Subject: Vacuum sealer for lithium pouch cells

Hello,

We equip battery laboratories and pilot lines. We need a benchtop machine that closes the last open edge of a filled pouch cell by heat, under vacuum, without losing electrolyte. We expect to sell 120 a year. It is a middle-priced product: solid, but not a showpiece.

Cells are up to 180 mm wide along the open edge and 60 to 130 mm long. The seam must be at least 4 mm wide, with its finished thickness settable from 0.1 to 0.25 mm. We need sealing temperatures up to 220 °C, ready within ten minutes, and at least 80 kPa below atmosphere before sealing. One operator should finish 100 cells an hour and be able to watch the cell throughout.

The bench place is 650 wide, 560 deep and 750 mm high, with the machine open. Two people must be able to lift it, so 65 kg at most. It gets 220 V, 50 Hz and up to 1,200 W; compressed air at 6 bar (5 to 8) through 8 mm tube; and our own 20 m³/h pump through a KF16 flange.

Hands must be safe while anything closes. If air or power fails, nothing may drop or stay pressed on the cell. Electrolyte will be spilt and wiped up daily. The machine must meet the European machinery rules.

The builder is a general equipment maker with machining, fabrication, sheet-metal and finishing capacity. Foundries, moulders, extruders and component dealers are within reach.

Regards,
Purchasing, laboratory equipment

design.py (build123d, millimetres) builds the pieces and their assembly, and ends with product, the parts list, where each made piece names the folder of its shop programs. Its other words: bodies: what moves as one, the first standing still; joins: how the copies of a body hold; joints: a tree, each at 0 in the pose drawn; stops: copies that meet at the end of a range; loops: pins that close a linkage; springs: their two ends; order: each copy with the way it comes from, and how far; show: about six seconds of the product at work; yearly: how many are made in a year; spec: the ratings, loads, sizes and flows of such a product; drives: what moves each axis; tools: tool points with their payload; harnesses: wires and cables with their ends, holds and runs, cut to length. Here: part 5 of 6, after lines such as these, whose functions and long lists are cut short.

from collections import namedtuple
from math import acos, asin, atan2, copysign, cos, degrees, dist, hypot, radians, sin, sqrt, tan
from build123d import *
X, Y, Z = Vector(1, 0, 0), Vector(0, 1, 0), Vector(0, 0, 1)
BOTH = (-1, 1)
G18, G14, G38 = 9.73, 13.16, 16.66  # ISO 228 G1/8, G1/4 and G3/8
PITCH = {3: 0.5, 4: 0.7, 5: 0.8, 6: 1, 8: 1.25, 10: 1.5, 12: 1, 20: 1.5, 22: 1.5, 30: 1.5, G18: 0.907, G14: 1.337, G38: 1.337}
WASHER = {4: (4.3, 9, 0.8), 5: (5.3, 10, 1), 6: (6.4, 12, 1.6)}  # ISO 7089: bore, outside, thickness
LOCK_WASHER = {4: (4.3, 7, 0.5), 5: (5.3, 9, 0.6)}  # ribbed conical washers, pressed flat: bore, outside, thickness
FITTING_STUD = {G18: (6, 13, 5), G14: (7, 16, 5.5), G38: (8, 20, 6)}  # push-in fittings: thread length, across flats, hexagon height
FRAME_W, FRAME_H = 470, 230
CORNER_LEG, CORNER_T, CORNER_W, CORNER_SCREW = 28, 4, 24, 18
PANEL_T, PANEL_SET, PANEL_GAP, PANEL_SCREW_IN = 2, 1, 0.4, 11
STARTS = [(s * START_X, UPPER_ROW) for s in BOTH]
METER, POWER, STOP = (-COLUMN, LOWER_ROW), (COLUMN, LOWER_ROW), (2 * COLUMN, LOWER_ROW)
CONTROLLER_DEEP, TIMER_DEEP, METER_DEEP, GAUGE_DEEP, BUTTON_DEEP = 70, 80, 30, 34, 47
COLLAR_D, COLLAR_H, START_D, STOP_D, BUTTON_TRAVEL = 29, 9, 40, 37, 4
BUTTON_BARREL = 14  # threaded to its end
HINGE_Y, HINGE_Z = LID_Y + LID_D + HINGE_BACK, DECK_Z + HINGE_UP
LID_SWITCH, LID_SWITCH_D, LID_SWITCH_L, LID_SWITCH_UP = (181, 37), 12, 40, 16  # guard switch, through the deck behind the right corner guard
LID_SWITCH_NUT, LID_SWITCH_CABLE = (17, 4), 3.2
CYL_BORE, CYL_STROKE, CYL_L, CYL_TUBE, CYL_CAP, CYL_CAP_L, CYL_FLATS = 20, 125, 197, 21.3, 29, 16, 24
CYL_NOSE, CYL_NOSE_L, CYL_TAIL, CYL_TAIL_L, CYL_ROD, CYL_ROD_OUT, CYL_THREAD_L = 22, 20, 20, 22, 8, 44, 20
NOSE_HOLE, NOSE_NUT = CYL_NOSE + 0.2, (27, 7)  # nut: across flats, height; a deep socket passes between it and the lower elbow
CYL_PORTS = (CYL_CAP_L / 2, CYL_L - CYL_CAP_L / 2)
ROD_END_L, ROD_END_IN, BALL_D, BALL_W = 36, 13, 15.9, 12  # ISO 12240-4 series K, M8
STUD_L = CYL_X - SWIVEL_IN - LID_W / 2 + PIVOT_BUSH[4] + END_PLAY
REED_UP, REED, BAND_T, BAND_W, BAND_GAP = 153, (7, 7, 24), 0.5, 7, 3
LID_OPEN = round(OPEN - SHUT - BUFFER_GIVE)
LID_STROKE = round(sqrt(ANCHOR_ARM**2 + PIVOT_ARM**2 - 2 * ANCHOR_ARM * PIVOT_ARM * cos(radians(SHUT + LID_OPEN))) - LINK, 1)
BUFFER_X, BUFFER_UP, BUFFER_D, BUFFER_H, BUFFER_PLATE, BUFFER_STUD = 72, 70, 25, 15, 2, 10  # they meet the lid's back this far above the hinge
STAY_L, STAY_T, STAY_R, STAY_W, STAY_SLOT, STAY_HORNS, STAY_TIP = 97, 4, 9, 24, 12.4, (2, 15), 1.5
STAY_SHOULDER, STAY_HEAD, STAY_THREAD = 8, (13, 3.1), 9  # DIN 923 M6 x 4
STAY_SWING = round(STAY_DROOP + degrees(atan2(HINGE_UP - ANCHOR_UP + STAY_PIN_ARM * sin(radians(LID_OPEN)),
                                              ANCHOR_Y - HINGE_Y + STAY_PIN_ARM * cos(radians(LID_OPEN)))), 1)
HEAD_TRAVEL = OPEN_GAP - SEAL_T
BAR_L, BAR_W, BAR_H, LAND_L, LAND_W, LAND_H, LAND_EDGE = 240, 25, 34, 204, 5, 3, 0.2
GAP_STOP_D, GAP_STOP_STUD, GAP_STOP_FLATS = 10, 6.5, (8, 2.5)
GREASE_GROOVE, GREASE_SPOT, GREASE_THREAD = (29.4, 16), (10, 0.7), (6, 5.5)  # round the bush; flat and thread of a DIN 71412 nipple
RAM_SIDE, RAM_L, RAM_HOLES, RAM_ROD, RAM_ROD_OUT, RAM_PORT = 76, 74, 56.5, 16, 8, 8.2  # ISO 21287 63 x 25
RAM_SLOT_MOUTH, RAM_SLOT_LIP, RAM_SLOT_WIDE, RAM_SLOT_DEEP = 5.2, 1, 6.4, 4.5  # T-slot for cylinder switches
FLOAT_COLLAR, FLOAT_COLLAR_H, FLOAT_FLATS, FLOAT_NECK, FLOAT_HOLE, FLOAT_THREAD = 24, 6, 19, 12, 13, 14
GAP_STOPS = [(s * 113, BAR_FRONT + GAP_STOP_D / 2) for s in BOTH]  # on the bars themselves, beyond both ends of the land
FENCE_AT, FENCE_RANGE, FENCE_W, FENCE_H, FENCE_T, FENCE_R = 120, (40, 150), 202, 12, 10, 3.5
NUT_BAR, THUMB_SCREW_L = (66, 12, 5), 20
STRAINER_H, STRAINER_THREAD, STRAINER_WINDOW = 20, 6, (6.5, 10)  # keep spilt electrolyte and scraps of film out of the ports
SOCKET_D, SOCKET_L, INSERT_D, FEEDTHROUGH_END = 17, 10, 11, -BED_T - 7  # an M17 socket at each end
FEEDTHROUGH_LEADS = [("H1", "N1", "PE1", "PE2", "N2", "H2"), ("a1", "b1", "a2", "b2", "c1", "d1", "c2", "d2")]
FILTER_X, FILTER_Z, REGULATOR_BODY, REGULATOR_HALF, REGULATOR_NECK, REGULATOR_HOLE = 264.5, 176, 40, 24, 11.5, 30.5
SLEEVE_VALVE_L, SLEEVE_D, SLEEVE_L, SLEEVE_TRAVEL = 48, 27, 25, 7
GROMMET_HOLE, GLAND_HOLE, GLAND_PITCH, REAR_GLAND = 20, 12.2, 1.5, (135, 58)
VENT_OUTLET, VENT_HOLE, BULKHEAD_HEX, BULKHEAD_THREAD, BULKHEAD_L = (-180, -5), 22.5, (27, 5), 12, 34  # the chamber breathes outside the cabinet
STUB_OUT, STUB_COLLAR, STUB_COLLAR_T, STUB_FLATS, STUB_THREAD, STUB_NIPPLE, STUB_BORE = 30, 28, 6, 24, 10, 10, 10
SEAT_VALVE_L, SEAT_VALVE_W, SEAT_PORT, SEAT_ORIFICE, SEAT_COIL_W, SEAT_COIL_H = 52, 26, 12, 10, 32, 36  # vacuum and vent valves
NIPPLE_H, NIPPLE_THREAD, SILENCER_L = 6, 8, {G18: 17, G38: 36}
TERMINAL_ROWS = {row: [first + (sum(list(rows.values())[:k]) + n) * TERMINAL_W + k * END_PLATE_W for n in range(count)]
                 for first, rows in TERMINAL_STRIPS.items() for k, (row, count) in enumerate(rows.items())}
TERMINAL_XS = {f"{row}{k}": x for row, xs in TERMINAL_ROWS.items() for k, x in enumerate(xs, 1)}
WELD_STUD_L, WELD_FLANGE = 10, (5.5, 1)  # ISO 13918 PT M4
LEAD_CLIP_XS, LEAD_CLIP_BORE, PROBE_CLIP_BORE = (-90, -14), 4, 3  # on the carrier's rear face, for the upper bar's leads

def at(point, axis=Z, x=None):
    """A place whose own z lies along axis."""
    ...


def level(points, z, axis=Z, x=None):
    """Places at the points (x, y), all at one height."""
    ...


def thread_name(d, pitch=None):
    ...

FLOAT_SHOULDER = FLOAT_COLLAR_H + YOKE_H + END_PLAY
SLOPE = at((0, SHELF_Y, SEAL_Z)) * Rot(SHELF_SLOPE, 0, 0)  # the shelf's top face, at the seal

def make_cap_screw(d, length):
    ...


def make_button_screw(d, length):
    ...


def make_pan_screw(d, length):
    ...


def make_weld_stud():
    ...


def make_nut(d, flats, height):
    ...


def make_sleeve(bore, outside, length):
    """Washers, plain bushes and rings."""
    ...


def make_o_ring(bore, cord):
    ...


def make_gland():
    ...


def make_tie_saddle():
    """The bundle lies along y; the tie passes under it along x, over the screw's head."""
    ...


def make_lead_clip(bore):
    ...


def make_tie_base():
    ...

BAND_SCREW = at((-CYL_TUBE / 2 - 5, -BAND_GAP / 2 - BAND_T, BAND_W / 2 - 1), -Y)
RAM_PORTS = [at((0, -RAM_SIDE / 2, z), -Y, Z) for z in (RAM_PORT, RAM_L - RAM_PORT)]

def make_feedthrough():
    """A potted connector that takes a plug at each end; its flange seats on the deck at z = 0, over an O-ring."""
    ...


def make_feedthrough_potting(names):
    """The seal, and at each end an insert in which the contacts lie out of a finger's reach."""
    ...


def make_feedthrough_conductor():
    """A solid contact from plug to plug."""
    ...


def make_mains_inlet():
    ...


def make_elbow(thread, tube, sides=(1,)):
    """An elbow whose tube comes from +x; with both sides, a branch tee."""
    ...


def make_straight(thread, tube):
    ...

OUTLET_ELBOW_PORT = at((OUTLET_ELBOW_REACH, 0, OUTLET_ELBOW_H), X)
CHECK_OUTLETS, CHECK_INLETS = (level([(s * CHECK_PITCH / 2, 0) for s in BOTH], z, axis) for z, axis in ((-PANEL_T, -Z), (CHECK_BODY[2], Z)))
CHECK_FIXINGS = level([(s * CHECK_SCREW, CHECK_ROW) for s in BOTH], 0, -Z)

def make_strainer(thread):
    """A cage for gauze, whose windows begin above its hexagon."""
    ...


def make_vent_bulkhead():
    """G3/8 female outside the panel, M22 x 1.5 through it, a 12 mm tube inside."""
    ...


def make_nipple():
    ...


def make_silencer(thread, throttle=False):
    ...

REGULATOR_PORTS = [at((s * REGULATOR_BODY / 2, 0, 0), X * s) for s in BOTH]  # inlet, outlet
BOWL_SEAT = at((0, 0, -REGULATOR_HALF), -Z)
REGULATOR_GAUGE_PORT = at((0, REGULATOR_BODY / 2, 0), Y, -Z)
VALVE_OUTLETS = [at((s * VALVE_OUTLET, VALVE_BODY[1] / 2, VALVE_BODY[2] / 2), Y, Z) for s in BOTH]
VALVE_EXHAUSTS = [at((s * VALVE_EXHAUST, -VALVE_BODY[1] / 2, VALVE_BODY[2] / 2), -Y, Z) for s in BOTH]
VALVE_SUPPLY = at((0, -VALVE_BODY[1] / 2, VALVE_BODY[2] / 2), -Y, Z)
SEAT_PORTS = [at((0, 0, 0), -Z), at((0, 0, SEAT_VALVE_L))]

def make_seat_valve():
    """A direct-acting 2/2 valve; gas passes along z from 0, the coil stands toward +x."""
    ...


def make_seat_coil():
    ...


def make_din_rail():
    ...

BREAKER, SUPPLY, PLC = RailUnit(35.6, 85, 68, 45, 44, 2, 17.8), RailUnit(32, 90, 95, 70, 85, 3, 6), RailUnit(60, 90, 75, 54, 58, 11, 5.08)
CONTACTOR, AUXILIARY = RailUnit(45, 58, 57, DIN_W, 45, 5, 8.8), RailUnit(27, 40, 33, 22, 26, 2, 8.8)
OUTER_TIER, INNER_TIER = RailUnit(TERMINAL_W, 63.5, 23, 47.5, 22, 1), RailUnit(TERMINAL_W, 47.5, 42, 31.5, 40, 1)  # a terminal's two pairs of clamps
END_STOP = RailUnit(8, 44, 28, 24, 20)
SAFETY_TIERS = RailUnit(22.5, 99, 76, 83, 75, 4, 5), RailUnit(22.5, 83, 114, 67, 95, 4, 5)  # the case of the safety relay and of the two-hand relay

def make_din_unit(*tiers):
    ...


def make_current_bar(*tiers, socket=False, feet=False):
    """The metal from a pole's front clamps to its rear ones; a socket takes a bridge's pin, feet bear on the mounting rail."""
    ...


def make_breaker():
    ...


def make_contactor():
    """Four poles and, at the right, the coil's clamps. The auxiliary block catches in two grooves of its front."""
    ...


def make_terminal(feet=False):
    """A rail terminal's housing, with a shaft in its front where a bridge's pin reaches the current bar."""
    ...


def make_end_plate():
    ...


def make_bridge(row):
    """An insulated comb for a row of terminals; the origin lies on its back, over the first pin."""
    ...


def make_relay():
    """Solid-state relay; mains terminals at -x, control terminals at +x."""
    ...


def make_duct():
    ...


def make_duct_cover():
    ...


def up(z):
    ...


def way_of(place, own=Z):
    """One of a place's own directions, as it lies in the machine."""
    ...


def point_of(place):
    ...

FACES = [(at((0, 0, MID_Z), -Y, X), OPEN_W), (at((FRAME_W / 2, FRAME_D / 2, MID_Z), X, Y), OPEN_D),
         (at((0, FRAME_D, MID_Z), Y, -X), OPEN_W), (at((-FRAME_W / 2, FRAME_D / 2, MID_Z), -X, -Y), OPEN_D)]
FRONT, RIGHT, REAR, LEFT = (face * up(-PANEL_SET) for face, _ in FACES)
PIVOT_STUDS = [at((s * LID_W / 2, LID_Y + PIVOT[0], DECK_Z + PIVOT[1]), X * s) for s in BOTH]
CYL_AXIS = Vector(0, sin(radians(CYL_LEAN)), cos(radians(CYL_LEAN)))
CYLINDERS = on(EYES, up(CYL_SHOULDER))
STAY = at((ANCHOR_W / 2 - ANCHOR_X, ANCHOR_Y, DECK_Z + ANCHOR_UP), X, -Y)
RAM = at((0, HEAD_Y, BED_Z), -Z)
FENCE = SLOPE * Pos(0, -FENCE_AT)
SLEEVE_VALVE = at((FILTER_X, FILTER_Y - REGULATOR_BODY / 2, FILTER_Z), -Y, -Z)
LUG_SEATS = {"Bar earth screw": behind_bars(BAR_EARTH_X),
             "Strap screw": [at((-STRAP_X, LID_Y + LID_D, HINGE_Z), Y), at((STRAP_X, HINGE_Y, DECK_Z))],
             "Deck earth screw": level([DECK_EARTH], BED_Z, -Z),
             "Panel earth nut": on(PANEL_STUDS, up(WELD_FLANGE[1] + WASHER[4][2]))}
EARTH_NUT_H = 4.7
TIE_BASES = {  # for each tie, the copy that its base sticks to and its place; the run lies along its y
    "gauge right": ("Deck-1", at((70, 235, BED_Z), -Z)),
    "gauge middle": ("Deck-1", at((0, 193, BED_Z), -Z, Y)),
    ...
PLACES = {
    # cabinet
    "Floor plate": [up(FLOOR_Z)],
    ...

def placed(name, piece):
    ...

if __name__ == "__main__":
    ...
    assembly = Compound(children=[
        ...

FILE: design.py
        *placed("Vacuum valve", make_seat_valve()),  # Vacuum valve
        *placed("Vacuum valve coil", make_seat_coil()),  # Vacuum valve coil
        *placed("Vacuum elbow", make_elbow(G38, 12)),  # Vacuum elbow
        *placed("Sense fitting", make_straight(G18, 6)),  # Sense fitting
        *placed("Port strainer", make_strainer(G38)),  # Port strainer
        *placed("Sense strainer", make_strainer(G18)),  # Sense strainer
        *placed("Vent nipple", make_nipple()),  # Vent nipple
        *placed("Vent valve", make_seat_valve()),  # Vent valve
        *placed("Vent valve coil", make_seat_coil()),  # Vent valve coil
        *placed("Vent bulkhead", make_vent_bulkhead()),  # Vent bulkhead
        *placed("Bulkhead nut", make_nut(22, 27, 6)),  # Bulkhead nut
        *placed("Vent filter", make_silencer(G38)),  # Vent filter
        *placed("Feedthrough", make_feedthrough()),  # Feedthrough
        *placed("Power potting", make_feedthrough_potting(FEEDTHROUGH_LEADS[0])),  # Power potting
        *placed("Power conductor", make_feedthrough_conductor()),  # Power conductor
        *placed("Signal potting", make_feedthrough_potting(FEEDTHROUGH_LEADS[1])),  # Signal potting
        *placed("Signal conductor", make_feedthrough_conductor()),  # Signal conductor
        *placed("Feedthrough O-ring", make_o_ring(22, 2)),  # Feedthrough O-ring
        *placed("Mains inlet", make_mains_inlet()),  # Mains inlet
        *placed("Inlet screw", make_pan_screw(3, 8)),  # Inlet screw
        *placed("Inlet nut", make_nut(3, 5.5, 2.4)),  # Inlet nut
        *placed("Sensor gland", make_gland()),  # Sensor gland
        *placed("Gland nut", make_nut(12, 15, 4)),  # Gland nut
        *placed("Mounting rail", make_din_rail()),  # Mounting rail
        *placed("Mounting rail screw", make_button_screw(4, 6)),  # Mounting rail screw
        *placed("Breaker", make_breaker()),  # Breaker
        *placed("Breaker pole", make_current_bar(BREAKER)),  # Breaker pole
        *placed("Contactor", make_contactor()),  # Contactor
        *placed("Auxiliary contacts", make_din_unit(AUXILIARY)),  # Auxiliary contacts
        *placed("Power supply", make_din_unit(SUPPLY)),  # Power supply
        *placed("Safety relay", make_din_unit(*SAFETY_TIERS)),  # Safety relay
        *placed("Two-hand relay", make_din_unit(*SAFETY_TIERS)),  # Two-hand relay
        *placed("PLC", make_din_unit(PLC)),  # PLC
        *placed("Earth terminal", make_terminal(feet=True)),  # Earth terminal
        *placed("Earth terminal bar", make_current_bar(OUTER_TIER, INNER_TIER, socket=True, feet=True)),  # Earth terminal bar
        *placed("Terminal", make_terminal()),  # Terminal
        *placed("Terminal bar", make_current_bar(OUTER_TIER, INNER_TIER, socket=True)),  # Terminal bar
        *placed("End plate", make_end_plate()),  # End plate
        *placed("Mains bridge", make_bridge("L")),  # Mains bridge
        *placed("Plus bridge", make_bridge("P")),  # Plus bridge
        *placed("Minus bridge", make_bridge("M")),  # Minus bridge
        *placed("End stop", make_din_unit(END_STOP)),  # End stop
        *placed("Wire duct", make_duct()),  # Wire duct
        *placed("Duct cover", make_duct_cover()),  # Duct cover
        *placed("Solid state relay", make_relay()),  # Solid state relay
        *placed("Chassis screw", make_button_screw(4, 8)),  # Chassis screw
        *placed("Tie saddle", make_tie_saddle()),  # Tie saddle
        *placed("Saddle screw", make_button_screw(4, 8)),  # Saddle screw
        *placed("Tie base", make_tie_base()),  # Tie base
        *placed("Lead clip", make_lead_clip(LEAD_CLIP_BORE)),  # Lead clip
        *placed("Probe clip", make_lead_clip(PROBE_CLIP_BORE)),  # Probe clip
        *placed("Lead clip screw", make_button_screw(4, 8)),  # Lead clip screw
        *placed("Earth lock washer", make_sleeve(*LOCK_WASHER[4])),  # Earth lock washer
        *placed("Strap screw", make_pan_screw(4, 8)),  # Strap screw
        *placed("Deck earth screw", make_pan_screw(4, 8)),  # Deck earth screw
        *placed("Earth stud", make_cap_screw(5, 25)),  # Earth stud
        *placed("Earth nut", make_nut(5, 8, EARTH_NUT_H)),  # Earth nut
        *placed("Stud lock washer", make_sleeve(*LOCK_WASHER[5])),  # Stud lock washer
        *placed("Front earth stud", make_weld_stud()),  # Front earth stud
        *placed("Rear earth stud", make_weld_stud()),  # Rear earth stud
        *placed("Side earth stud", make_weld_stud()),  # Side earth stud
        *placed("Panel earth washer", make_sleeve(*WASHER[4])),  # Panel earth washer
        *placed("Panel earth nut", make_nut(4, 7, 3.2)),  # Panel earth nut
    ])


# ================================================================ product
def made(folder, material, finish, **more):
    return {"folder": folder, "material": material, "finish": finish, **more}


def standard(name, finish="stainless steel"):
    return {"bought": name, "finish": finish}


def unit(name, material, finish, grams, *threads, **more):
    return {"bought": name, "material": material, "finish": finish, "grams": grams, **({"threads": list(threads)} if threads else {}), **more}


def thread(male, d, z0, z1, place=Location(), pitch=None):
    return {"male": male, "d": d, "pitch": pitch or PITCH[d], "from": point_of(place * up(z0)), "to": point_of(place * up(z1))}


def ports(places, d, depth):
    return [thread(False, d, 0, -depth, place) for place in places]


def fitting(name, size, grams, finish="white plastic"):
    return unit(name, "brass and PBT", finish, grams, thread(True, size, 0, -FITTING_STUD[size][0]))


def panel_nut(d, height, grams, finish="nickel", material="brass", pitch=None):
    return unit(f"panel nut {thread_name(d, pitch)}", material, finish, grams, thread(False, d, 0, height, pitch=pitch))


def copies(*names):
    """Every copy of these pieces; a name with its number is that copy alone."""
    return [copy for name in names for copy in ([f"{name}-{k + 1}" for k in range(len(PLACES[name]))] if name in PLACES else [name])]


def numbered(name, *numbers):
    return [f"{name}-{k}" for k in numbers]


def place_of(copy):
    name, _, number = copy.rpartition("-")
    return PLACES[name][int(number) - 1]


def put(*names, way=Z, travel=40):
    """One step, from a direction of the machine."""
    return {"put": copies(*names), "from": list(way), "travel": travel}


def fit(*names, own=Z, travel=30):
    """Steps that bring each copy in along one of its own directions; those that come the same way go together."""
    steps = {}
    for copy in copies(*names):
        steps.setdefault((copy.rpartition("-")[0], *way_of(place_of(copy), own)), []).append(copy)
    return [{"put": batch, "from": way, "travel": travel} for (_, *way), batch in steps.items()]


def group(name, first, *steps):
    return {"group": name, "steps": [{"put": first}, *steps]}


ALU, PROFILE_ALU, STAINLESS, TURNED_STAINLESS, STEEL, SHEET = (
    "aluminium 6061-T6", "aluminium 6063-T6", "stainless steel 304", "stainless steel 303", "mild steel S235", "steel DC01")
BLACK, LID_GREY, BLACK_ANODISED = "#0e0e11 paint", "#4a4a52 paint", "#141418 anodised"
LID_CYLINDER_UNIT = "round air cylinder 20 x 125, magnetic piston, 188 N at 6 bar"
SEAL_CYLINDER_UNIT = "compact air cylinder 63 x 25, inside thread M10"
ROD_END_UNIT = "cylinder rod eye M8 with ball, bore 8, tapered shank"
REED_UNIT = "cylinder reed switch 24 V 0.1 A with band clip"
HEAD_SWITCH_UNIT = "cylinder reed switch for T-slot, 24 V 0.1 A, with set screw"
HEATER_UNIT = "cartridge heater 8 x 230, 230 V 500 W, with sealed-in leads"
FEEDTHROUGH_UNIT = "potted vacuum feedthrough M20, M17 connector at both ends, finger-safe, 6 or 8 poles, 500 V 10 A"
GUARD_SWITCH_UNIT = "coded magnetic guard interlock switch, barrel M12 x 1, with its magnet, two contacts in series, 24 V 0.4 A, on at 8 mm, off at 15 mm"
BUFFER_UNIT = "rubber buffer 25 x 15 with stud M6 x 10, 70 Shore A, 340 N/mm, 700 N"
BREAKER_UNIT = "circuit breaker 2-pole C6 230 V"
TERMINAL_UNIT = "four-wire rail terminal 2.5 mm2 24 A, 6.2 wide, with bridge shaft"
EARTH_TERMINAL_UNIT = "four-wire rail earth terminal 2.5 mm2, 6.2 wide, its foot bonded to the rail"
CONTROLLER_UNIT = "panel temperature controller 48 x 48, 230 V 5 W, type K input, 12 V output for SSR, band alarm contact"
TIMER_UNIT = "digital timer 48 x 48, 0 to 99 s, 24 V 2 W"
METER_UNIT = "digital vacuum switch 0 to -101 kPa, 24 V 1 W, with panel adapter"
GAUGE_UNIT = "back-entry panel pressure gauge 40, 0 to 10 bar, G1/8"
START_UNIT = "industrial push button 22 mm, momentary, 40 mm mushroom, 1 NO + 1 NC"
STOP_UNIT = "emergency stop button 22 mm, twist release, 2 NC"
POWER_UNIT = "industrial push button 22 mm, momentary, 1 NO, lit 24 V"
FILTER_UNIT = "air filter regulator G1/4, 0.5 to 8.5 bar, 500 L/min"
SHUT_OFF_UNIT = "hand slide valve 3/2, G1/4, 10 bar"
REGULATOR_UNIT = "air pressure regulator G1/4, 0.5 to 7 bar, panel mounting"
LID_VALVE_UNIT = "air spool valve 5/3 exhaust centre, G1/8, two solenoids 24 V DC 3 W with leads"
SEAL_VALVE_UNIT = "air spool valve 5/2 spring return, G1/8, solenoid 24 V DC 3 W with leads"
VACUUM_VALVE_UNIT = "vacuum solenoid valve 2/2, G3/8, direct acting, normally closed, 24 V DC 10 W"
VENT_VALVE_UNIT = "vacuum solenoid valve 2/2, G3/8, direct acting, normally open, 24 V DC 10 W"
STEEL_WELD_STUD = unit("weld stud M4 x 10, ISO 13918 PT, steel 4.8, copper plated", STEEL, "copper plated steel", 0.9, thread(True, 4, 2, WELD_STUD_L))
SPOOL_PORTS = ports([*VALVE_OUTLETS, *VALVE_EXHAUSTS, VALVE_SUPPLY], G18, 8)

PIECES = {
    "Floor plate": made("floor_plate", ALU, BLACK),
    "Post": made("post", PROFILE_ALU, "aluminium"),
    "Cross rail": made("cross_rail", PROFILE_ALU, "aluminium"),
    "Side rail": made("side_rail", PROFILE_ALU, "aluminium"),
    "Post strip": made("post_strip", "PVC", "black plastic"),
    "Cross strip": made("cross_strip", "PVC", "black plastic"),
    "Side strip": made("side_strip", "PVC", "black plastic"),
    "Front panel": made("front_panel", "aluminium 5052-H32", BLACK),
    "Right panel": made("right_panel", SHEET, BLACK),
    "Rear panel": made("rear_panel", SHEET, BLACK),
    "Left panel": made("left_panel", SHEET, BLACK),
    "Deck": made("deck", ALU, BLACK_ANODISED),
    "Corner guard": made("corner_guard", STAINLESS, "#606062 brushed"),
    "Lid rim": made("lid_rim", ALU, LID_GREY),
    "Lid front": made("lid_front", ALU, LID_GREY),
    "Lid top": made("lid_top", ALU, LID_GREY),
    "Lid back": made("lid_back", ALU, LID_GREY),
    "Lid left": made("lid_left", ALU, LID_GREY),
    "Lid right": made("lid_right", ALU, LID_GREY),
    "Window frame": made("window_frame", ALU, BLACK_ANODISED),
    "Hinge lug": made("hinge_lug", ALU, BLACK_ANODISED),
    "Hinge block": made("hinge_block", ALU, BLACK_ANODISED),
    "Hinge pin": made("hinge_pin", TURNED_STAINLESS, "stainless steel"),
    "Pivot stud": made("pivot_stud", "stainless steel 420", "stainless steel"),
    "Swivel bracket": made("swivel_bracket", ALU, BLACK_ANODISED),
    "Anchor lug": made("anchor_lug", ALU, BLACK_ANODISED),
    "Buffer post": made("buffer_post", ALU, BLACK_ANODISED),
    "Lid stay": made("lid_stay", STAINLESS, "stainless steel"),
    "Stay pin": made("stay_pin", TURNED_STAINLESS, "stainless steel"),
    "Pedestal": made("pedestal", ALU, "aluminium"),
    "Insulator": made("insulator", "polyimide", "#8a6a3c plastic"),  # polyimide-glass laminate
    "Lower bar": made("lower_bar", "copper", "copper", threads=ports(level(GAP_STOPS, BAR_H - LAND_H), 5, GAP_STOP_STUD)),
    "Upper bar": made("upper_bar", "copper", "copper", threads=ports(level(GAP_STOPS, LAND_H - BAR_H, -Z), 5, GAP_STOP_STUD)),
    "Heater clamp": made("heater_clamp", "copper", "copper"),
    "Heat shield": made("heat_shield", "aluminium 5052-H32", "aluminium"),
    "Finger guard": made("finger_guard", "aluminium 5052-H32", LID_GREY),
    "Carrier": made("carrier", "steel C45", "nickel"),
    "Beam": made("beam", STEEL, "nickel"),
    "Guide shaft": made("guide_shaft", "hardened shaft steel", "chrome"),
    "Lift spring": made("lift_spring", STAINLESS, "stainless steel"),
    "Gap stop": made("gap_stop", TURNED_STAINLESS, "stainless steel", threads=[thread(True, 5, 0, -GAP_STOP_STUD)]),
    "Guide housing": made("guide_housing", ALU, "aluminium"),
    "Shaft gland": made("shaft_gland", ALU, "aluminium"),
    "Floating stud": made("floating_stud", "steel C45", "blackened steel",
                          threads=[thread(True, 10, 0, FLOAT_THREAD), thread(True, 8, -FLOAT_SHOULDER, -FLOAT_SHOULDER - FLOAT_THREAD)]),
    "Yoke": made("yoke", STEEL, "nickel"),
    "Shelf rail": made("shelf_rail", ALU, "aluminium"),
    "Shelf": made("shelf", STAINLESS, "stainless steel"),
    "Cell stop": made("cell_stop", ALU, "aluminium"),
    "Nut bar": made("nut_bar", STAINLESS, "stainless steel"),
    "Filter bracket": made("filter_bracket", SHEET, "zinc steel"),
    "Valve bracket": made("valve_bracket", SHEET, "zinc steel"),
    "Pump stub": made("pump_stub", STAINLESS, "stainless steel",
                      threads=[thread(True, 20, 0, -STUB_THREAD), thread(True, G38, -STUB_THREAD, -STUB_THREAD - STUB_NIPPLE)]),
    "Panel stop": made("panel_stop", "PVC", "black plastic"),

    "Foot screw": standard("ISO4762 M5x10"),
    "Floor washer": standard("ISO7089 M6"),
    "Floor screw": standard("ISO4762 M6x25"),
    "Frame screw": standard("ISO4762 M6x12"),
    "Panel screw": standard("ISO7045 M4x8"),
    "Deck screw": standard("ISO4762 M6x25"),
    "Guard screw": standard("ISO7045 M4x10"),
    "Window screw": standard("ISO4762 M5x25"),
    "Lug screw": standard("ISO4762 M5x20"),
    "Block screw": standard("ISO4762 M6x20"),
    "Buffer post screw": standard("ISO4762 M6x20"),
    "Stay pin screw": standard("ISO4762 M5x25"),
    "Hinge clip": standard("DIN6799 8", "blackened steel"),
    "Stud screw": standard("ISO10642 M4x12"),
    "Pivot washer": standard("ISO7089 M6", "blackened steel"),
    "Pivot screw": standard("ISO7380 M6x10", "blackened steel"),
    "Rod nut": standard("ISO4035 M8", "zinc steel"),
    "Pedestal dowel": standard("ISO2338 4x16"),
    "Bar dowel": standard("ISO2338 4x24"),
    "Carrier dowel": standard("ISO2338 4x16"),
    "Pedestal screw": standard("ISO4762 M5x20"),
    "Bar screw": standard("ISO4762 M5x25"),
    "Heater clamp screw": standard("ISO10642 M4x16"),
    "Shield screw": standard("ISO4762 M3x6"),
    "Finger guard screw": standard("ISO4762 M4x10"),
    "Guard switch screw": standard("ISO4762 M4x16"),
    "Cut-out screw": standard("ISO7045 M3x6"),
    "Bar earth screw": standard("ISO7045 M4x6"),
    "Draw screw": standard("ISO4762 M6x35"),
    "Levelling screw": standard("ISO4026 M6x20"),
    "Shaft screw": standard("ISO4762 M8x40"),
    "Beam screw": standard("ISO4762 M8x35"),
    "Guide screw": standard("ISO4762 M5x16"),
    "Shaft gland screw": standard("ISO4762 M4x12"),
    "Cylinder washer": standard("ISO7089 M6"),
    "Cylinder screw": standard("ISO4762 M6x90"),
    "Yoke nut": standard("ISO7040 M8", "zinc steel"),
    "Shelf rail screw": standard("ISO4762 M5x20"),
    "Shelf washer": standard("ISO7089 M4"),
    "Shelf screw": standard("ISO4762 M4x12"),
    "Filter screw": standard("ISO7380 M4x10"),
    "Filter screw nut": standard("ISO4032 M4"),
    "Check valve screw": standard("ISO7380 M4x10"),
    "Valve screw": standard("ISO4762 M3x25"),
    "Valve nut": standard("ISO4032 M3"),
    "Inlet screw": standard("ISO7045 M3x8"),
    "Inlet nut": standard("ISO4032 M3"),
    "Mounting rail screw": standard("ISO7380 M4x6"),
    "Chassis screw": standard("ISO7380 M4x8"),
    "Saddle screw": standard("ISO7380 M4x8"),
    "Lead clip screw": standard("ISO7380 M4x8"),
    "Deck earth screw": standard("ISO7045 M4x8"),
    "Strap screw": standard("ISO7045 M4x8"),
    "Earth stud": standard("ISO4762 M5x25"),
    "Earth nut": standard("ISO4032 M5"),
    "Panel earth washer": standard("ISO7089 M4"),
    "Panel earth nut": standard("ISO4032 M4"),
    "Sensor gland": standard("GLAND M12", "black plastic"),

    "Foot": unit("rubber foot 29 x 19 with steel washer, screw hole M5, 20 kg", "rubber", "black rubber", 12),
    "Corner bracket": unit("die-cast corner bracket 28 x 28 for profile 30, with panel threads M4", "aluminium A380", "aluminium", 20,
                           *[thread(False, 4, s * CORNER_W / 2, s * (CORNER_W / 2 - CORNER_T), Pos(PANEL_SCREW_IN, PANEL_SCREW_IN)) for s in BOTH]),
    "Slot nut": unit("T-slot nut for profile, slot 6, M6, steel", "mild steel", "zinc steel", 6, thread(False, 6, 0.9, -5)),
    "Rim seal": unit("O-ring 415 x 6, silicone 40 Shore A", "silicone", "black rubber", 44),
    "Window": unit("laminated safety glass 250 x 110 x 11.5, two toughened panes of 5, edges ground", "glass", "clear", 730),
    "Window gasket": unit("flat gasket 250 x 110, 11 wide, cut from 2 mm EPDM sheet", "rubber EPDM", "black rubber", 18),
    "Guide O-ring": unit("ORING 22x2", "rubber EPDM", "black rubber", 0.3),
    "Feedthrough O-ring": unit("ORING 22x2", "rubber EPDM", "black rubber", 0.3),
    "Shaft seal": unit("rod seal 16 x 22 x 5, EPDM U-cup", "rubber EPDM", "black rubber", 0.8),  # seals and ball bushes take PFPE vacuum grease
    "Shaft wiper": unit("rod wiper seal 16 x 26 x 7, hat form, PTFE", "PTFE", "white plastic", 1.8),
    "Buffer": unit(BUFFER_UNIT, "rubber", "black rubber", 8),
    "Buffer plate": unit(BUFFER_UNIT, "mild steel", "zinc steel", 10, thread(True, 6, 0, -BUFFER_STUD)),
    "Gap shim": unit("shim washer DIN 988 5 x 10 x 0.2", "stainless spring steel 301", "stainless steel", 0.1),  # pairs of 0.1, 0.15 and 0.25 go loose in the box
    "Grommet": unit("rubber grommet for a 20 mm hole, 20 x 15, 2 mm panel", "rubber", "black rubber", 1.6, flexible=True),
    "Window washer": unit("small washer ISO 7092 M5", STAINLESS, "stainless steel", 0.3),
    "Bar washer": unit("spring lock washer M5, DIN 7980, square section, 5.1 x 8.8 x 1.6", "stainless spring steel 301", "stainless steel", 0.4),
    "Earth lock washer": unit("ribbed lock washer M4, 4.3 x 7 x 0.5", "stainless spring steel 301", "stainless steel", 0.1),
    "Stud lock washer": unit("ribbed lock washer M5, 5.3 x 9 x 0.6", "stainless spring steel 301", "stainless steel", 0.2),
    "Yoke washer": unit("large washer ISO 7093 M8", "mild steel", "zinc steel", 6),
    "Hinge bush": unit("flanged sintered bush 10 x 16 x 10, flange 22 x 3", "sintered bronze", "bronze", 12),
    "Pivot bush": unit("flanged plain bush 10 x 12 x 7, flange 18, plastic", "filled pa6 with solid lubricant", "black plastic", 0.6),
    "Ball bush": unit("linear ball bush 16 x 28 x 70, long, with grease hole, 1230 N", "bearing steel", "ground steel", 145),
    "Bush circlip": unit("bore circlip DIN 472 28 x 1.2, groove 29.4 x 1.3", "spring steel", "blackened steel", 2, flexible=True),
    "Grease nipple": unit("grease nipple M6, DIN 71412 A, straight", "zinc steel", "zinc steel", 3.1, thread(True, GREASE_THREAD[0], 0, -GREASE_THREAD[1])),
    "Anchor screw": unit("shoulder screw 8 x 12, M6, ISO 7379, 12.9", "alloy steel 12.9", "blackened steel", 12, thread(True, 6, -2.6, -11)),
    "Stay screw": unit("slotted shoulder screw DIN 923 M6 x 4, shoulder 8", STAINLESS, "stainless steel", 6, thread(True, 6, -2.4, -STAY_THREAD)),
    "Thumb screw": unit("knurled thumb screw M4 x 20, with collar, head 16 x 9.5", STAINLESS, "stainless steel", 9, thread(True, 4, 0, -THUMB_SCREW_L)),
    "Front earth stud": unit("weld stud M4 x 10, ISO 13918 PT, aluminium AlMg3", "aluminium 5052-H32", "aluminium", 0.3, thread(True, 4, 2, WELD_STUD_L)),
    "Rear earth stud": STEEL_WELD_STUD,
    "Side earth stud": STEEL_WELD_STUD,
    "Nose nut": panel_nut(CYL_NOSE, NOSE_NUT[1], 14, "blackened steel", "mild steel"),
    "Button nut": panel_nut(22, 6, 3, "grey plastic", "PA6"),
    "Regulator nut": panel_nut(30, 8, 5, "#d42a45 plastic", "acetal (POM)"),
    "Port nut": panel_nut(20, 5, 8),
    "Bulkhead nut": panel_nut(22, 6, 12),
    "Gland nut": panel_nut(12, 4, 1, "black plastic", "PA6", GLAND_PITCH),
    "Guard switch nut": panel_nut(LID_SWITCH_D, LID_SWITCH_NUT[1], 4),

    "Lid cylinder": unit(LID_CYLINDER_UNIT, "stainless steel 304 and aluminium", "stainless steel", 170, thread(True, CYL_NOSE, 0, -CYL_NOSE_L),
                         *ports([at((CYL_FLATS / 2, 0, z), X) for z in CYL_PORTS], G18, 7)),
    "Lid cylinder rod": unit(LID_CYLINDER_UNIT, "stainless steel", "chrome", 100, thread(True, CYL_ROD, CYL_THREAD_L - CYL_ROD_OUT, -CYL_ROD_OUT)),
    "Rod end": unit(ROD_END_UNIT, "zinc steel", "zinc steel", 33, thread(False, 8, ROD_END_L, ROD_END_L - 16)),
    "Rod end ball": unit(ROD_END_UNIT, "bearing steel", "chrome", 10),
    "Reed switch": unit(REED_UNIT, "PA6", "black plastic", 3),
    "Reed band": unit(REED_UNIT, STAINLESS, "stainless steel", 2.3, thread(False, 3, -BAND_GAP - BAND_T, -BAND_GAP - 2 * BAND_T, BAND_SCREW), flexible=True),
    "Band screw": unit(REED_UNIT, STAINLESS, "stainless steel", 0.7, thread(True, 3, 0, -6)),
    "Reed tie": unit("cable tie 3.6 x 140, nylon, 180 N", "pa66", "white plastic", 0.6, flexible=True),
    "Seal cylinder": unit(SEAL_CYLINDER_UNIT, "aluminium", "aluminium", 800, *ports(RAM_PORTS, G18, 7.5)),
    "Seal cylinder rod": unit(SEAL_CYLINDER_UNIT, "stainless steel", "stainless steel", 100, *ports([up(RAM_L + RAM_ROD_OUT)], 10, 16)),
    "Head switch": unit(HEAD_SWITCH_UNIT, "PA6", "black plastic", 1, thread(False, 3, 0, 0.2 - RAM_SLOT_DEEP)),
    "Head switch screw": unit(HEAD_SWITCH_UNIT, STAINLESS, "stainless steel", 0.2, thread(True, 3, 0, -4)),
    "Guard switch": unit(GUARD_SWITCH_UNIT, "PA6", "black plastic", 7, thread(True, LID_SWITCH_D, LID_SWITCH_UP, LID_SWITCH_UP - LID_SWITCH_L)),
    "Guard switch magnet": unit(GUARD_SWITCH_UNIT, "pa6 over ferrite", "black plastic", 20),

    "Heater": unit(HEATER_UNIT, STAINLESS, "stainless steel", 52),
    "Heater plug": unit(HEATER_UNIT, "steatite ceramic", "white ceramic", 1),
    "Thermocouple": unit("screw-in thermocouple type K, M6 screw that turns on its lead, 400 C", STAINLESS, "stainless steel", 4, thread(True, 6, 0, -5)),
    "Thermal cut-out": unit("ceramic bimetal thermal cut-out, 270 C, opens when hot, 24 V 1 A, with sealed-in leads", "steatite ceramic", "white ceramic", 8),
    "Feedthrough": unit(FEEDTHROUGH_UNIT, STAINLESS, "stainless steel", 50, thread(True, 20, -2, FEEDTHROUGH_END)),
    "Power potting": unit(FEEDTHROUGH_UNIT, "epoxy resin", "black plastic", 5),
    "Power conductor": unit(FEEDTHROUGH_UNIT, "copper", "copper", 0.2),
    "Signal potting": unit(FEEDTHROUGH_UNIT, "epoxy resin", "black plastic", 5),
    "Signal conductor": unit(FEEDTHROUGH_UNIT, "nickel alloy, type K", "nickel", 0.2),

    "Temperature controller": unit(CONTROLLER_UNIT, "ABS", "#c4c4ca plastic", 120),
    "Controller display": unit(CONTROLLER_UNIT, "acrylic", "#3a2e2e plastic", 2),
    "Controller keys": unit(CONTROLLER_UNIT, "PC", "#5a5c6c plastic", 1),
    "Controller clamp": unit(CONTROLLER_UNIT, "ABS", "grey plastic", 6),
    "Timer": unit(TIMER_UNIT, "ABS", "#96969c plastic", 140),
    "Timer display": unit(TIMER_UNIT, "acrylic", "#444454 plastic", 1),
    "Timer switch": unit(TIMER_UNIT, "ABS", "#d6d2c8 plastic", 3),
    "Timer wheels": unit(TIMER_UNIT, "ABS", "black plastic", 1),
    "Timer clamp": unit(TIMER_UNIT, "ABS", "grey plastic", 6),
    "Vacuum meter": unit(METER_UNIT, "PBT", "white plastic", 55, *ports([at((0, 0, -METER_DEEP), -Z)], G18, 8)),
    "Meter display": unit(METER_UNIT, "acrylic", "#363942 plastic", 1),
    "Meter clamp": unit(METER_UNIT, "ABS", "grey plastic", 4),
    "Pressure gauge": unit(GAUGE_UNIT, "steel and brass", "chrome", 75, *ports([at((0, 0, -GAUGE_DEEP), -Z)], G18, 8)),
    "Gauge dial": unit(GAUGE_UNIT, "aluminium", "white paint", 3),
    "Gauge needle": unit(GAUGE_UNIT, "aluminium", "black paint", 0.2),
    "Gauge lens": unit(GAUGE_UNIT, "PC", "clear", 1.3),
    "Gauge clamp": unit(GAUGE_UNIT, "mild steel", "zinc steel", 15),
    "Start button": unit(START_UNIT, "zinc", "chrome", 25, thread(True, 22, -0.5, -BUTTON_BARREL)),
    "Start mushroom": unit(START_UNIT, "PA6", "#08b874 plastic", 12),
    "Start contacts": unit(START_UNIT, "PA6", "grey plastic", 24),
    "Emergency stop": unit(STOP_UNIT, "zinc", "chrome", 25, thread(True, 22, -0.5, -BUTTON_BARREL)),
    "Stop mushroom": unit(STOP_UNIT, "PA6", "#e4101e plastic", 14),
    "Stop contacts": unit(STOP_UNIT, "PA6", "grey plastic", 28),
    "Power button": unit(POWER_UNIT, "zinc", "chrome", 25, thread(True, 22, -0.5, -BUTTON_BARREL)),
    "Power lens": unit(POWER_UNIT, "PC", "#066a42 plastic", 4),
    "Power contacts": unit(POWER_UNIT, "PA6", "grey plastic", 28),

    "Filter regulator": unit(FILTER_UNIT, "aluminium", "black paint", 150, thread(True, 30, REGULATOR_HALF, REGULATOR_HALF + REGULATOR_NECK),
                             *ports(REGULATOR_PORTS, G14, 10), *ports([BOWL_SEAT], 30, 7), thread(False, 8, -7, -15, BOWL_SEAT)),
    "Filter knob": unit(FILTER_UNIT, "acetal (POM)", "black plastic", 15),
    "Filter bowl": unit(FILTER_UNIT, "PC", "clear", 12, thread(True, 30, 0, 6)),
    "Filter element": unit(FILTER_UNIT, "sintered bronze", "bronze", 12, thread(True, 8, 7, 14)),
    "Filter drain": unit(FILTER_UNIT, "brass", "nickel", 8),
    "Shut-off valve": unit(SHUT_OFF_UNIT, "brass", "nickel", 60, thread(True, G14, 0, -8), *ports([up(SLEEVE_VALVE_L)], G14, 9)),
    "Shut-off sleeve": unit(SHUT_OFF_UNIT, "aluminium", "#1272b4 paint", 22),
    "Seal regulator": unit(REGULATOR_UNIT, "aluminium", "black paint", 150, thread(True, 30, REGULATOR_HALF, REGULATOR_HALF + REGULATOR_NECK),
                           *ports(REGULATOR_PORTS, G14, 10), *ports([REGULATOR_GAUGE_PORT], G18, 8)),
    "Seal regulator knob": unit(REGULATOR_UNIT, "acetal (POM)", "black plastic", 15),
    "Lid valve": unit(LID_VALVE_UNIT, "aluminium", "aluminium", 62, *SPOOL_PORTS),
    "Lid valve coil": unit(LID_VALVE_UNIT, "pa6 over copper", "black plastic", 60),
    "Check valve": unit("double pilot-operated air check valve G1/8, 10 bar, with a latching release button for both lines", "aluminium", "aluminium", 100,
                        *ports(CHECK_OUTLETS + CHECK_INLETS, G18, 7.5), *ports(CHECK_FIXINGS, 4, 10)),
    "Seal valve": unit(SEAL_VALVE_UNIT, "aluminium", "aluminium", 60, *SPOOL_PORTS),
    "Seal valve coil": unit(SEAL_VALVE_UNIT, "pa6 over copper", "black plastic", 60),
    "Vacuum valve": unit(VACUUM_VALVE_UNIT, STAINLESS, "stainless steel", 220, *ports(SEAT_PORTS, G38, SEAT_PORT)),
    "Vacuum valve coil": unit(VACUUM_VALVE_UNIT, "pa6 over copper", "black plastic", 160),
    "Vent valve": unit(VENT_VALVE_UNIT, STAINLESS, "stainless steel", 220, *ports(SEAT_PORTS, G38, SEAT_PORT)),
    "Vent valve coil": unit(VENT_VALVE_UNIT, "pa6 over copper", "black plastic", 160),
    "Cylinder elbow": fitting("push-in elbow G1/8, 6 mm tube, swivelling, 10 bar", G18, 13),
    "Seal cylinder elbow": fitting("push-in elbow G1/8, 6 mm tube, swivelling, 10 bar", G18, 13),
    "Gauge elbow": fitting("push-in elbow G1/8, 6 mm tube, swivelling, 10 bar", G18, 13),
    "Seal valve elbow": fitting("push-in elbow G1/8, 6 mm tube, swivelling, 10 bar", G18, 13),
    "Meter elbow": fitting("push-in elbow G1/8, 6 mm tube, swivelling, 10 bar", G18, 13),
    "Check valve elbow": fitting("push-in elbow G1/8, 6 mm tube, swivelling, 10 bar", G18, 13),
    "Lid throttle": fitting("dual flow control elbow G1/8, 6 mm tube, low flow, a needle for each way, 10 bar", G18, 26),
    "Valve elbow": fitting("push-in elbow G1/8, 8 mm tube, swivelling, 10 bar", G18, 16),
    "Supply elbow": fitting("push-in elbow G1/4, 8 mm tube, swivelling, 10 bar", G14, 22),
    "Outlet elbow": unit("pipe elbow fitting G1/4 male to G1/4 female, 16 bar", "brass", "nickel", 36,
                         thread(True, G14, 0, -FITTING_STUD[G14][0]), *ports([OUTLET_ELBOW_PORT], G14, 9)),
    "Supply fitting": fitting("push-in pneumatic fitting G1/4, 8 mm tube, straight, 10 bar", G14, 20, "nickel"),
    "Vacuum elbow": fitting("push-in elbow G3/8, 12 mm tube, swivelling, 10 bar", G38, 40),
    "Supply tee": fitting("push-in branch tee G1/4, 8 mm tube, swivelling, 10 bar", G14, 27),
    "Lid valve fork": fitting("push-in Y fitting G1/8, two 6 mm tubes, swivelling, 10 bar", G18, 18),
    "Instrument fitting": fitting("push-in pneumatic fitting G1/8, 6 mm tube, straight, 10 bar", G18, 14, "nickel"),
    "Seal valve fitting": fitting("push-in pneumatic fitting G1/8, 6 mm tube, straight, 10 bar", G18, 14, "nickel"),
    "Sense fitting": fitting("push-in pneumatic fitting G1/8, 6 mm tube, straight, 10 bar", G18, 14, "nickel"),
    "Check valve fitting": fitting("push-in pneumatic fitting G1/8, 6 mm tube, straight, 10 bar", G18, 14, "nickel"),
    "Vent bulkhead": unit("push-in bulkhead fitting M22 x 1.5, G3/8 female, 12 mm tube, 10 bar", "brass and PBT", "nickel", 60,
                          thread(True, 22, 0, -BULKHEAD_THREAD), *ports([up(BULKHEAD_HEX[1])], G38, 10)),
    "Throttle silencer": fitting("exhaust throttle with silencer G1/8", G18, 15, "brass"),
    "Lid valve silencer": fitting("sintered bronze silencer G1/8", G18, 10, "brass"),
    "Vent filter": fitting("sintered bronze silencer G3/8", G38, 36, "brass"),
    "Port strainer": unit("screw-in gauze strainer G3/8, 100 mesh", STAINLESS, "stainless steel", 28, thread(True, G38, 0, -STRAINER_THREAD)),
    "Sense strainer": unit("screw-in gauze strainer G1/8, 100 mesh", STAINLESS, "stainless steel", 12, thread(True, G18, 0, -STRAINER_THREAD)),
    "Vent nipple": unit("hexagon nipple G3/8", STAINLESS, "stainless steel", 28,
                        thread(True, G38, 0, -NIPPLE_THREAD), thread(True, G38, NIPPLE_H, NIPPLE_H + NIPPLE_THREAD)),

    "Mains inlet": unit("IEC appliance inlet with switch and fuse, C14, 10 A, fuse T6.3 A, screwed", "PA6", "black plastic", 30),
    "Mounting rail": unit("top-hat rail 35 x 7.5, 380 long", "galvanised steel", "zinc steel", 135),
    "Breaker": unit(BREAKER_UNIT, "PA6-GF30 V0", "light grey plastic", 180),
    "Breaker pole": unit(BREAKER_UNIT, "copper", "copper", 10),
    "Contactor": unit("mini contactor, four poles 9 A 400 V, coil 24 V DC 3 W", "PA6-GF30 V0", "grey plastic", 225),
    "Auxiliary contacts": unit("clip-on auxiliary switch block, 1 NO + 1 NC mirror contact, 24 V DC 3 A", "PA6-GF30 V0", "light grey plastic", 45),
    "Power supply": unit("rail power supply 230 V to 24 V 2.5 A 60 W", "PC V0", "#3a5a8c plastic", 250),
    "Safety relay": unit("emergency-stop safety relay, two channels, monitored manual reset, 3 NO 6 A, 24 V 2 W, 22.5 wide", "PA6-GF30 V0", "#e8c020 plastic", 190),
    "Two-hand relay": unit("two-hand safety relay, ISO 13851 type IIIC, 2 NO 6 A, 24 V 2 W, 22.5 wide", "PA6-GF30 V0", "#e8c020 plastic", 190),
    "PLC": unit("PLC CPU, 10 in, 6 transistor out, 60 wide, 24 V", "PC V0", "light grey plastic", 220),
    "Earth terminal": unit(EARTH_TERMINAL_UNIT, "PA6-GF30 V0", "#8cb82a plastic", 6),
    "Earth terminal bar": unit(EARTH_TERMINAL_UNIT, "brass", "tin", 14),
    "Terminal": unit(TERMINAL_UNIT, "PA6-GF30 V0", "light grey plastic", 6),
    "Terminal bar": unit(TERMINAL_UNIT, "brass", "tin", 10),
    "End plate": unit("end plate 2.2 for a row of terminals", "PA6-GF30 V0", "light grey plastic", 3),

    "Mains bridge": unit("insulated plug-in bridge, 3 poles at 6.2, 24 A", "copper in PA6", "grey plastic", 2),
    "Plus bridge": unit("insulated plug-in bridge, 4 poles at 6.2, 24 A", "copper in PA6", "red plastic", 3),
    "Minus bridge": unit("insulated plug-in bridge, 4 poles at 6.2, 24 A, blue", "copper in PA6", "blue plastic", 3),
    "Tie saddle": unit("screw-fixed saddle 22 x 16 for ties to 9 mm, hole M4", "PA6", "black plastic", 2),
    "Lead clip": unit(f"stainless P-clip for {LEAD_CLIP_BORE} mm, 9 wide, hole M4", STAINLESS, "stainless steel", 0.9),
    "Probe clip": unit(f"stainless P-clip for {PROBE_CLIP_BORE} mm, 9 wide, hole M4", STAINLESS, "stainless steel", 0.8),
    "Tie base": unit("self-adhesive base 19 x 19 for ties to 3.6 mm", "PA6", "white plastic", 1),
    "End stop": unit("end stop for 35 mm rail", "PA6", "grey plastic", 8),
    "Wire duct": unit("slotted wiring duct 25 x 40 with cover, 370 long", "PVC", "grey plastic", 65),
    "Duct cover": unit("slotted wiring duct 25 x 40 with cover, 370 long", "PVC", "grey plastic", 20),
    "Solid state relay": unit("solid state relay 10 A, 24 to 380 V AC, control 3 to 32 V DC", "potted plastic on aluminium", "white plastic", 103),
}

SIDES = {"left": 1, "right": 2}
BODIES = {
    "frame": [],
    "lid": copies("Lid rim", "Lid front", "Lid top", "Lid back", "Lid left", "Lid right", "Window gasket", "Window", "Window frame", "Window washer", "Window screw",
                  "Hinge lug", "Lug screw", "Hinge bush", "Pivot stud", "Stud screw", "Pivot washer", "Pivot screw", "Earth lock washer-3", "Strap screw-1",
                  "Guard switch magnet", "Guard switch screw", "Stay pin", "Stay pin screw"),
    "stay": ["Lid stay-1"],
    "left cylinder": ["Swivel bracket-1", "Lid cylinder-1", "Nose nut-1", *numbered("Pivot bush", 1, 2), *numbered("Cylinder elbow", 1, 2),
                      *copies("Reed switch", "Reed band", "Band screw", "Reed tie")],
    "right cylinder": ["Swivel bracket-2", "Lid cylinder-2", "Nose nut-2", *numbered("Pivot bush", 3, 4), *numbered("Cylinder elbow", 3, 4)],
    **{f"{side} rod": [f"Lid cylinder rod-{k}", f"Rod nut-{k}", f"Rod end-{k}"] for side, k in SIDES.items()},
    "head": copies("Beam", "Carrier", "Upper bar", "Insulator-2", *numbered("Bar washer", 4, 5, 6), *numbered("Bar screw", 4, 5, 6),
                   "Heater-2", "Heater plug-2", "Heater clamp-2", *numbered("Heater clamp screw", 5, 6, 7, 8), *numbered("Gap stop", 3, 4),
                   *numbered("Bar dowel", 3, 4), "Carrier dowel", "Thermocouple-2", "Thermal cut-out-2", *numbered("Cut-out screw", 3, 4),
                   "Earth lock washer-2", "Bar earth screw-2", "Draw screw", "Levelling screw", "Guide shaft", "Shaft screw",
                   "Beam screw", "Yoke", "Yoke washer", "Yoke nut", "Floating stud", "Seal cylinder rod", "Lead clip", "Probe clip", "Lead clip screw"),
    "cell stop": copies("Cell stop", "Nut bar", "Thumb screw"),
    **{f"{side} start": [f"Start mushroom-{k}"] for side, k in SIDES.items()},
    "emergency stop": ["Stop mushroom-1"],
    "power": ["Power lens-1"],
    "air shut-off": ["Shut-off sleeve-1"],
    "supply pressure": ["Filter knob-1"],
    "seal pressure": ["Seal regulator knob-1"],
}


def joint(name, kind, on_body, moves, place, axis, **more):
    return {"name": name, "type": kind, "on": on_body, "moves": moves, "at": point_of(place), "axis": list(axis), **more}


JOINTS = [
    joint("lid", "hinge", "frame", "lid", Pos(0, HINGE_Y, HINGE_Z), -X, range=[0, LID_OPEN]),
    *[joint(f"{side} swivel", "hinge", "lid", f"{side} cylinder", PIVOT_STUDS[k - 1] * up(STUD_L / 2), X) for side, k in SIDES.items()],
    *[joint(f"{side} stroke", "slide", f"{side} cylinder", f"{side} rod", CYLINDERS[k - 1], -CYL_AXIS, range=[0, LID_STROKE]) for side, k in SIDES.items()],
    joint("stay", "hinge", "frame", "stay", STAY * up(STAY_T / 2), -X, range=[0, STAY_SWING], after={"lid": LID_OPEN}, holds_by="hand"),
    joint("head", "slide", "frame", "head", RAM, -Z, range=[0, HEAD_TRAVEL]),
    joint("cell stop", "slide", "frame", "cell stop", FENCE, way_of(SLOPE, -Y), range=[end - FENCE_AT for end in FENCE_RANGE], holds_by=["Nut bar-1", "Shelf-1"]),
    *[joint(f"{side} start", "slide", "frame", f"{side} start", FRONT * Pos(STARTS[k - 1]), Y, range=[0, BUTTON_TRAVEL]) for side, k in SIDES.items()],
    # The stop latches when pressed, and a twist of its mushroom frees it
    joint("emergency stop", "slide", "frame", "emergency stop", FRONT * Pos(STOP), Y, range=[0, BUTTON_TRAVEL], holds_by=["Stop mushroom-1", "Emergency stop-1"]),
    joint("power", "slide", "frame", "power", FRONT * Pos(POWER), Y, range=[0, BUTTON_TRAVEL]),
    joint("air shut-off", "slide", "frame", "air shut-off", SLEEVE_VALVE, -Y, range=[0, SLEEVE_TRAVEL], holds_by=["Shut-off sleeve-1", "Shut-off valve-1"]),
    # A regulator's knob is pulled to unlock, and makes about six turns between the stops inside it
    joint("supply pressure", "hinge", "frame", "supply pressure", place_of("Filter knob-1"), Z, holds_by=["Filter knob-1", "Filter regulator-1"]),
    joint("seal pressure", "hinge", "frame", "seal pressure", place_of("Seal regulator knob-1"), Y, holds_by=["Seal regulator knob-1", "Seal regulator-1"]),
]

POST_OF_STRIP = (1, 2, 2, 4, 4, 3, 3, 1)
TERMINALS = dict(zip(TERMINAL_XS, copies("Earth terminal", "Terminal")))
TERMINAL_BARS = dict(zip(TERMINAL_XS, copies("Earth terminal bar", "Terminal bar")))
BRIDGES = dict(zip("LNPM", copies("Mains bridge", "Plus bridge", "Minus bridge")))
STOP_OF = dict(zip(copies("Cross rail", "Side rail"), copies("Panel stop")))
BASE_OF = dict(zip(TIE_BASES, copies("Tie base")))
JOINS = [
    # The lid is TIG welded along the inside, without a break: round the top, down the four corners and round the rim.
    *[[a, b, "weld"] for a in copies("Lid left", "Lid right") for b in copies("Lid front", "Lid back", "Lid top")],
    *[["Lid top-1", b, "weld"] for b in copies("Lid front", "Lid back")],
    *[["Lid rim-1", b, "weld"] for b in copies("Lid front", "Lid back", "Lid left", "Lid right")],
    *[[strip, f"Post-{k}", "snap"] for strip, k in zip(copies("Post strip"), POST_OF_STRIP)],
    *[[strip, rail, "snap"] for strip, rail in zip(copies("Cross strip", "Side strip"), copies("Cross rail", "Side rail"))],
    *[[stop, rail, "snap"] for rail, stop in STOP_OF.items()],
    # The bushes are sold oversize for their H7 seats, and the U-cups' lips wider than their grooves; both stand as fitted
    *[[seal, gland, "press"] for seal, gland in zip(copies("Shaft seal"), copies("Shaft gland"))],
    *[[bush, f"Hinge lug-{k // 2 + 1}", "press"] for k, bush in enumerate(copies("Hinge bush"))],
    *[[bush, f"Swivel bracket-{k // 2 + 1}", "press"] for k, bush in enumerate(copies("Pivot bush"))],
    *[[clip, pin, "snap"] for clip, pin in zip(copies("Hinge clip"), copies("Hinge pin"))],
    *[[strap, "Lid cylinder-1", "clamp"] for strap in copies("Reed band", "Reed tie")],
    *[[stud, f"{panel} panel-1", "weld"] for stud, panel in zip(copies("Front earth stud", "Rear earth stud", "Side earth stud"), ("Front", "Rear", "Left", "Right"))],
    # The dowels are m6 in H7, a transition fit that is tapped home
    *[[dowel, "Deck-1", "press"] for dowel in copies("Pedestal dowel")],
    *[[dowel, "Pedestal-1", "press"] for dowel in numbered("Bar dowel", 1, 2)],
    *[[dowel, "Carrier-1", "press"] for dowel in copies(*numbered("Bar dowel", 3, 4), "Carrier dowel")],
    *[[BASE_OF[name], host, "glue"] for name, (host, _) in TIE_BASES.items()],
    *[[f"{use} potting-1", part, "glue"] for k, use in enumerate(("Power", "Signal"), 1) for part in copies(f"Feedthrough-{k}", f"{use} conductor")],
    *[[part, case, "glue"] for name in ("Controller display", "Controller keys") for part, case in zip(copies(name), copies("Temperature controller"))],
    ["Meter display-1", "Vacuum meter-1", "glue"],
    *[[clamp, case, "snap"] for clamp, case in zip(copies("Controller clamp", "Meter clamp"), copies("Temperature controller", "Vacuum meter"))],
    ["Gauge lens-1", "Pressure gauge-1", "press"],
    ["Gauge needle-1", "Gauge dial-1", "press"],  # on the arbor of the gauge's movement, which stands at zero
    ["Filter drain-1", "Filter bowl-1", "press"],
    *[[device, "Mounting rail-1", "snap"]
      for device in copies("Breaker", "Contactor", "Power supply", "Safety relay", "Two-hand relay", "PLC", "Earth terminal", "Terminal", "End plate", "End stop")],
    ["Auxiliary contacts-1", "Contactor-1", "snap"],
    *[[bridge, TERMINAL_BARS[f"{row}{k + 1}"], "press"] for row, bridge in BRIDGES.items() for k in range(len(TERMINAL_ROWS[row]))],
    *[[cover, duct, "snap"] for cover, duct in zip(copies("Duct cover"), copies("Wire duct"))],
]


def rail_steps():
    """Each rail takes its two slot nuts from the ends and its panel stop, and then goes between its posts."""
    steps = []
    for f, (face, _) in enumerate(FACES):
        for k in range(2):
            rail = f"{('Cross rail', 'Side rail')[f % 2]}-{f // 2 * 2 + k + 1}"
            nuts = numbered("Slot nut", 8 * f + 4 * k + 1, 8 * f + 4 * k + 4)
            steps += [group(f"{rail} with nuts", [rail], *fit(*nuts, own=-X), *fit(STOP_OF[rail], own=Y)), put(f"@{rail} with nuts", way=way_of(face))]
    return steps


def bracket_screw_steps():
    """Each screw comes in through its opening of the frame, then along its own axis."""
    return [{"put": [screw], "path": [way_of(place_of(screw), Z * 40), way_of(FACES[k // 8][0], Z * 40)]} for k, screw in enumerate(copies("Frame screw"))]


def bases_on(*hosts):
    return [BASE_OF[name] for name, (host, _) in TIE_BASES.items() if host in hosts]


def lug_steps(*names):
    """Earth screws and nuts, each after its lock washer."""
    washers = dict(zip(copies(*LUG_SEATS), copies("Earth lock washer")))
    return fit(*[washers[copy] for copy in copies(*names)], *names)


def bar_steps(k):
    return [put(f"Heater-{k}", f"Heater plug-{k}", way=-Y),
            *fit(f"Heater clamp-{k}", *numbered("Heater clamp screw", *range(4 * k - 3, 4 * k + 1)), *numbered("Gap stop", 2 * k - 1, 2 * k)),
            *fit(f"Thermocouple-{k}", f"Thermal cut-out-{k}", *numbered("Cut-out screw", 2 * k - 1, 2 * k)), *lug_steps(f"Bar earth screw-{k}")]


POST_NUTS = [nut for k, nut in enumerate(copies("Slot nut")) if k % 4 in (1, 2)]
END_PANEL_SCREWS, SIDE_PANEL_SCREWS = ([screw for k, screw in enumerate(copies("Panel screw")) if k // 4 % 2 == side] for side in (0, 1))
# The pivot, stud, anchor and stay screws and the floating stud go in with medium thread locker
# Pump stub, vent nipple and outlet elbow are made up with anaerobic pipe sealant, which also sets their turn
# The push-in fittings, the throttles and the shut-off valve come with a sealing ring under the hexagon
ORDER = [
    # floor plate with the switchgear and the valves
    {"put": ["Floor plate-1"]},
    put("Foot", way=-Z), *fit("Foot screw", "Earth stud"), put("Earth nut-1"),
    *[step for k in (1, 2) for step in fit(f"Stud lock washer-{k}", f"Earth nut-{k + 1}")],
    *fit("Mounting rail", "Mounting rail screw", "Wire duct", "Solid state relay", "Valve bracket", "Chassis screw", *bases_on("Floor plate-1")),
    *fit("Contactor", "Power supply", "Safety relay", "Two-hand relay", "PLC"),
    put("Breaker", "Breaker pole"), *[put(*list(TERMINALS.values())[k::2], *list(TERMINAL_BARS.values())[k::2]) for k in range(2)],
    put("End plate"), put("End stop"), put(*BRIDGES.values()), put("Auxiliary contacts"),
    group("lid valve", copies("Lid valve", "Lid valve coil"), *fit("Valve elbow-1", "Lid valve silencer", "Lid valve fork")),
    group("seal valve", copies("Seal valve", "Seal valve coil"), *fit("Valve elbow-2", "Throttle silencer", "Seal valve elbow", "Seal valve fitting")),
    put("@lid valve", way=Y), put("@seal valve", way=Y), *fit("Valve screw", "Valve nut", *bases_on("Valve bracket-1")),
    # frame
    put("Post"), *fit("Floor washer", "Floor screw"), put(*POST_NUTS, travel=FRAME_H), *rail_steps(),
    *fit("Corner bracket"), *bracket_screw_steps(), *fit("Post strip", "Cross strip", "Side strip", own=Y, travel=10),
    *fit(*bases_on(*copies("Side rail", "Panel stop")), travel=10),
    # front and rear panels, wired from above
    group("front", ["Front panel-1"], *fit("Front earth stud", "Panel earth washer-1", *bases_on("Front panel-1")), *lug_steps("Panel earth nut-1"),
          *[put(*names, way=-Y, travel=90) for names in (
              ("Temperature controller", "Controller display", "Controller keys"), ("Timer", "Timer display", "Timer switch", "Timer wheels"),
              ("Vacuum meter", "Meter display"), ("Pressure gauge", "Gauge dial", "Gauge needle", "Gauge lens"),
              ("Start button", "Start mushroom"), ("Emergency stop", "Stop mushroom"), ("Power button", "Power lens"))],
          put("Button nut", way=Y), put("Controller clamp", "Timer clamp", "Meter clamp", "Gauge clamp", way=Y, travel=90),
          put("Start contacts", "Stop contacts", "Power contacts", "Instrument fitting", "Meter elbow", way=Y)),
    group("regulator", copies("Seal regulator", "Seal regulator knob"), *fit("Supply tee", "Supply elbow-2", "Gauge elbow", *bases_on("Seal regulator-1"))),
    group("rear", ["Rear panel-1"], *fit("Rear earth stud", "Panel earth washer-2"), *lug_steps("Panel earth nut-2"),
          *fit("Mains inlet", "Inlet screw", "Inlet nut", "Pump stub", "Port nut-3", "Sensor gland", "Gland nut", "Vent bulkhead", "Bulkhead nut", "Vent filter", travel=40),
          *fit("Check valve", "Check valve screw", "Lid throttle", "Check valve elbow", "Check valve fitting"),
          put("Vacuum valve", "Vacuum valve coil", way=-Y), *fit("Vacuum elbow-1", *bases_on("Vacuum valve-1")),
          put("@regulator", way=-Y), put("Regulator nut-2", way=Y)),
    put("@rear", way=Y, travel=95), put("@front", way=-Y, travel=90), *fit(*END_PANEL_SCREWS),
    # deck with the sealing head
    *[group(f"guide {k}", [f"Guide housing-{k}"], *fit(f"Ball bush-{k}", f"Bush circlip-{k}", f"Grease nipple-{k}", travel=80)) for k in (1, 2)],
    *[group(f"gland {k}", [f"Shaft gland-{k}"], put(f"Shaft seal-{k}", f"Guide O-ring-{k}", way=-Z)) for k in (1, 2)],
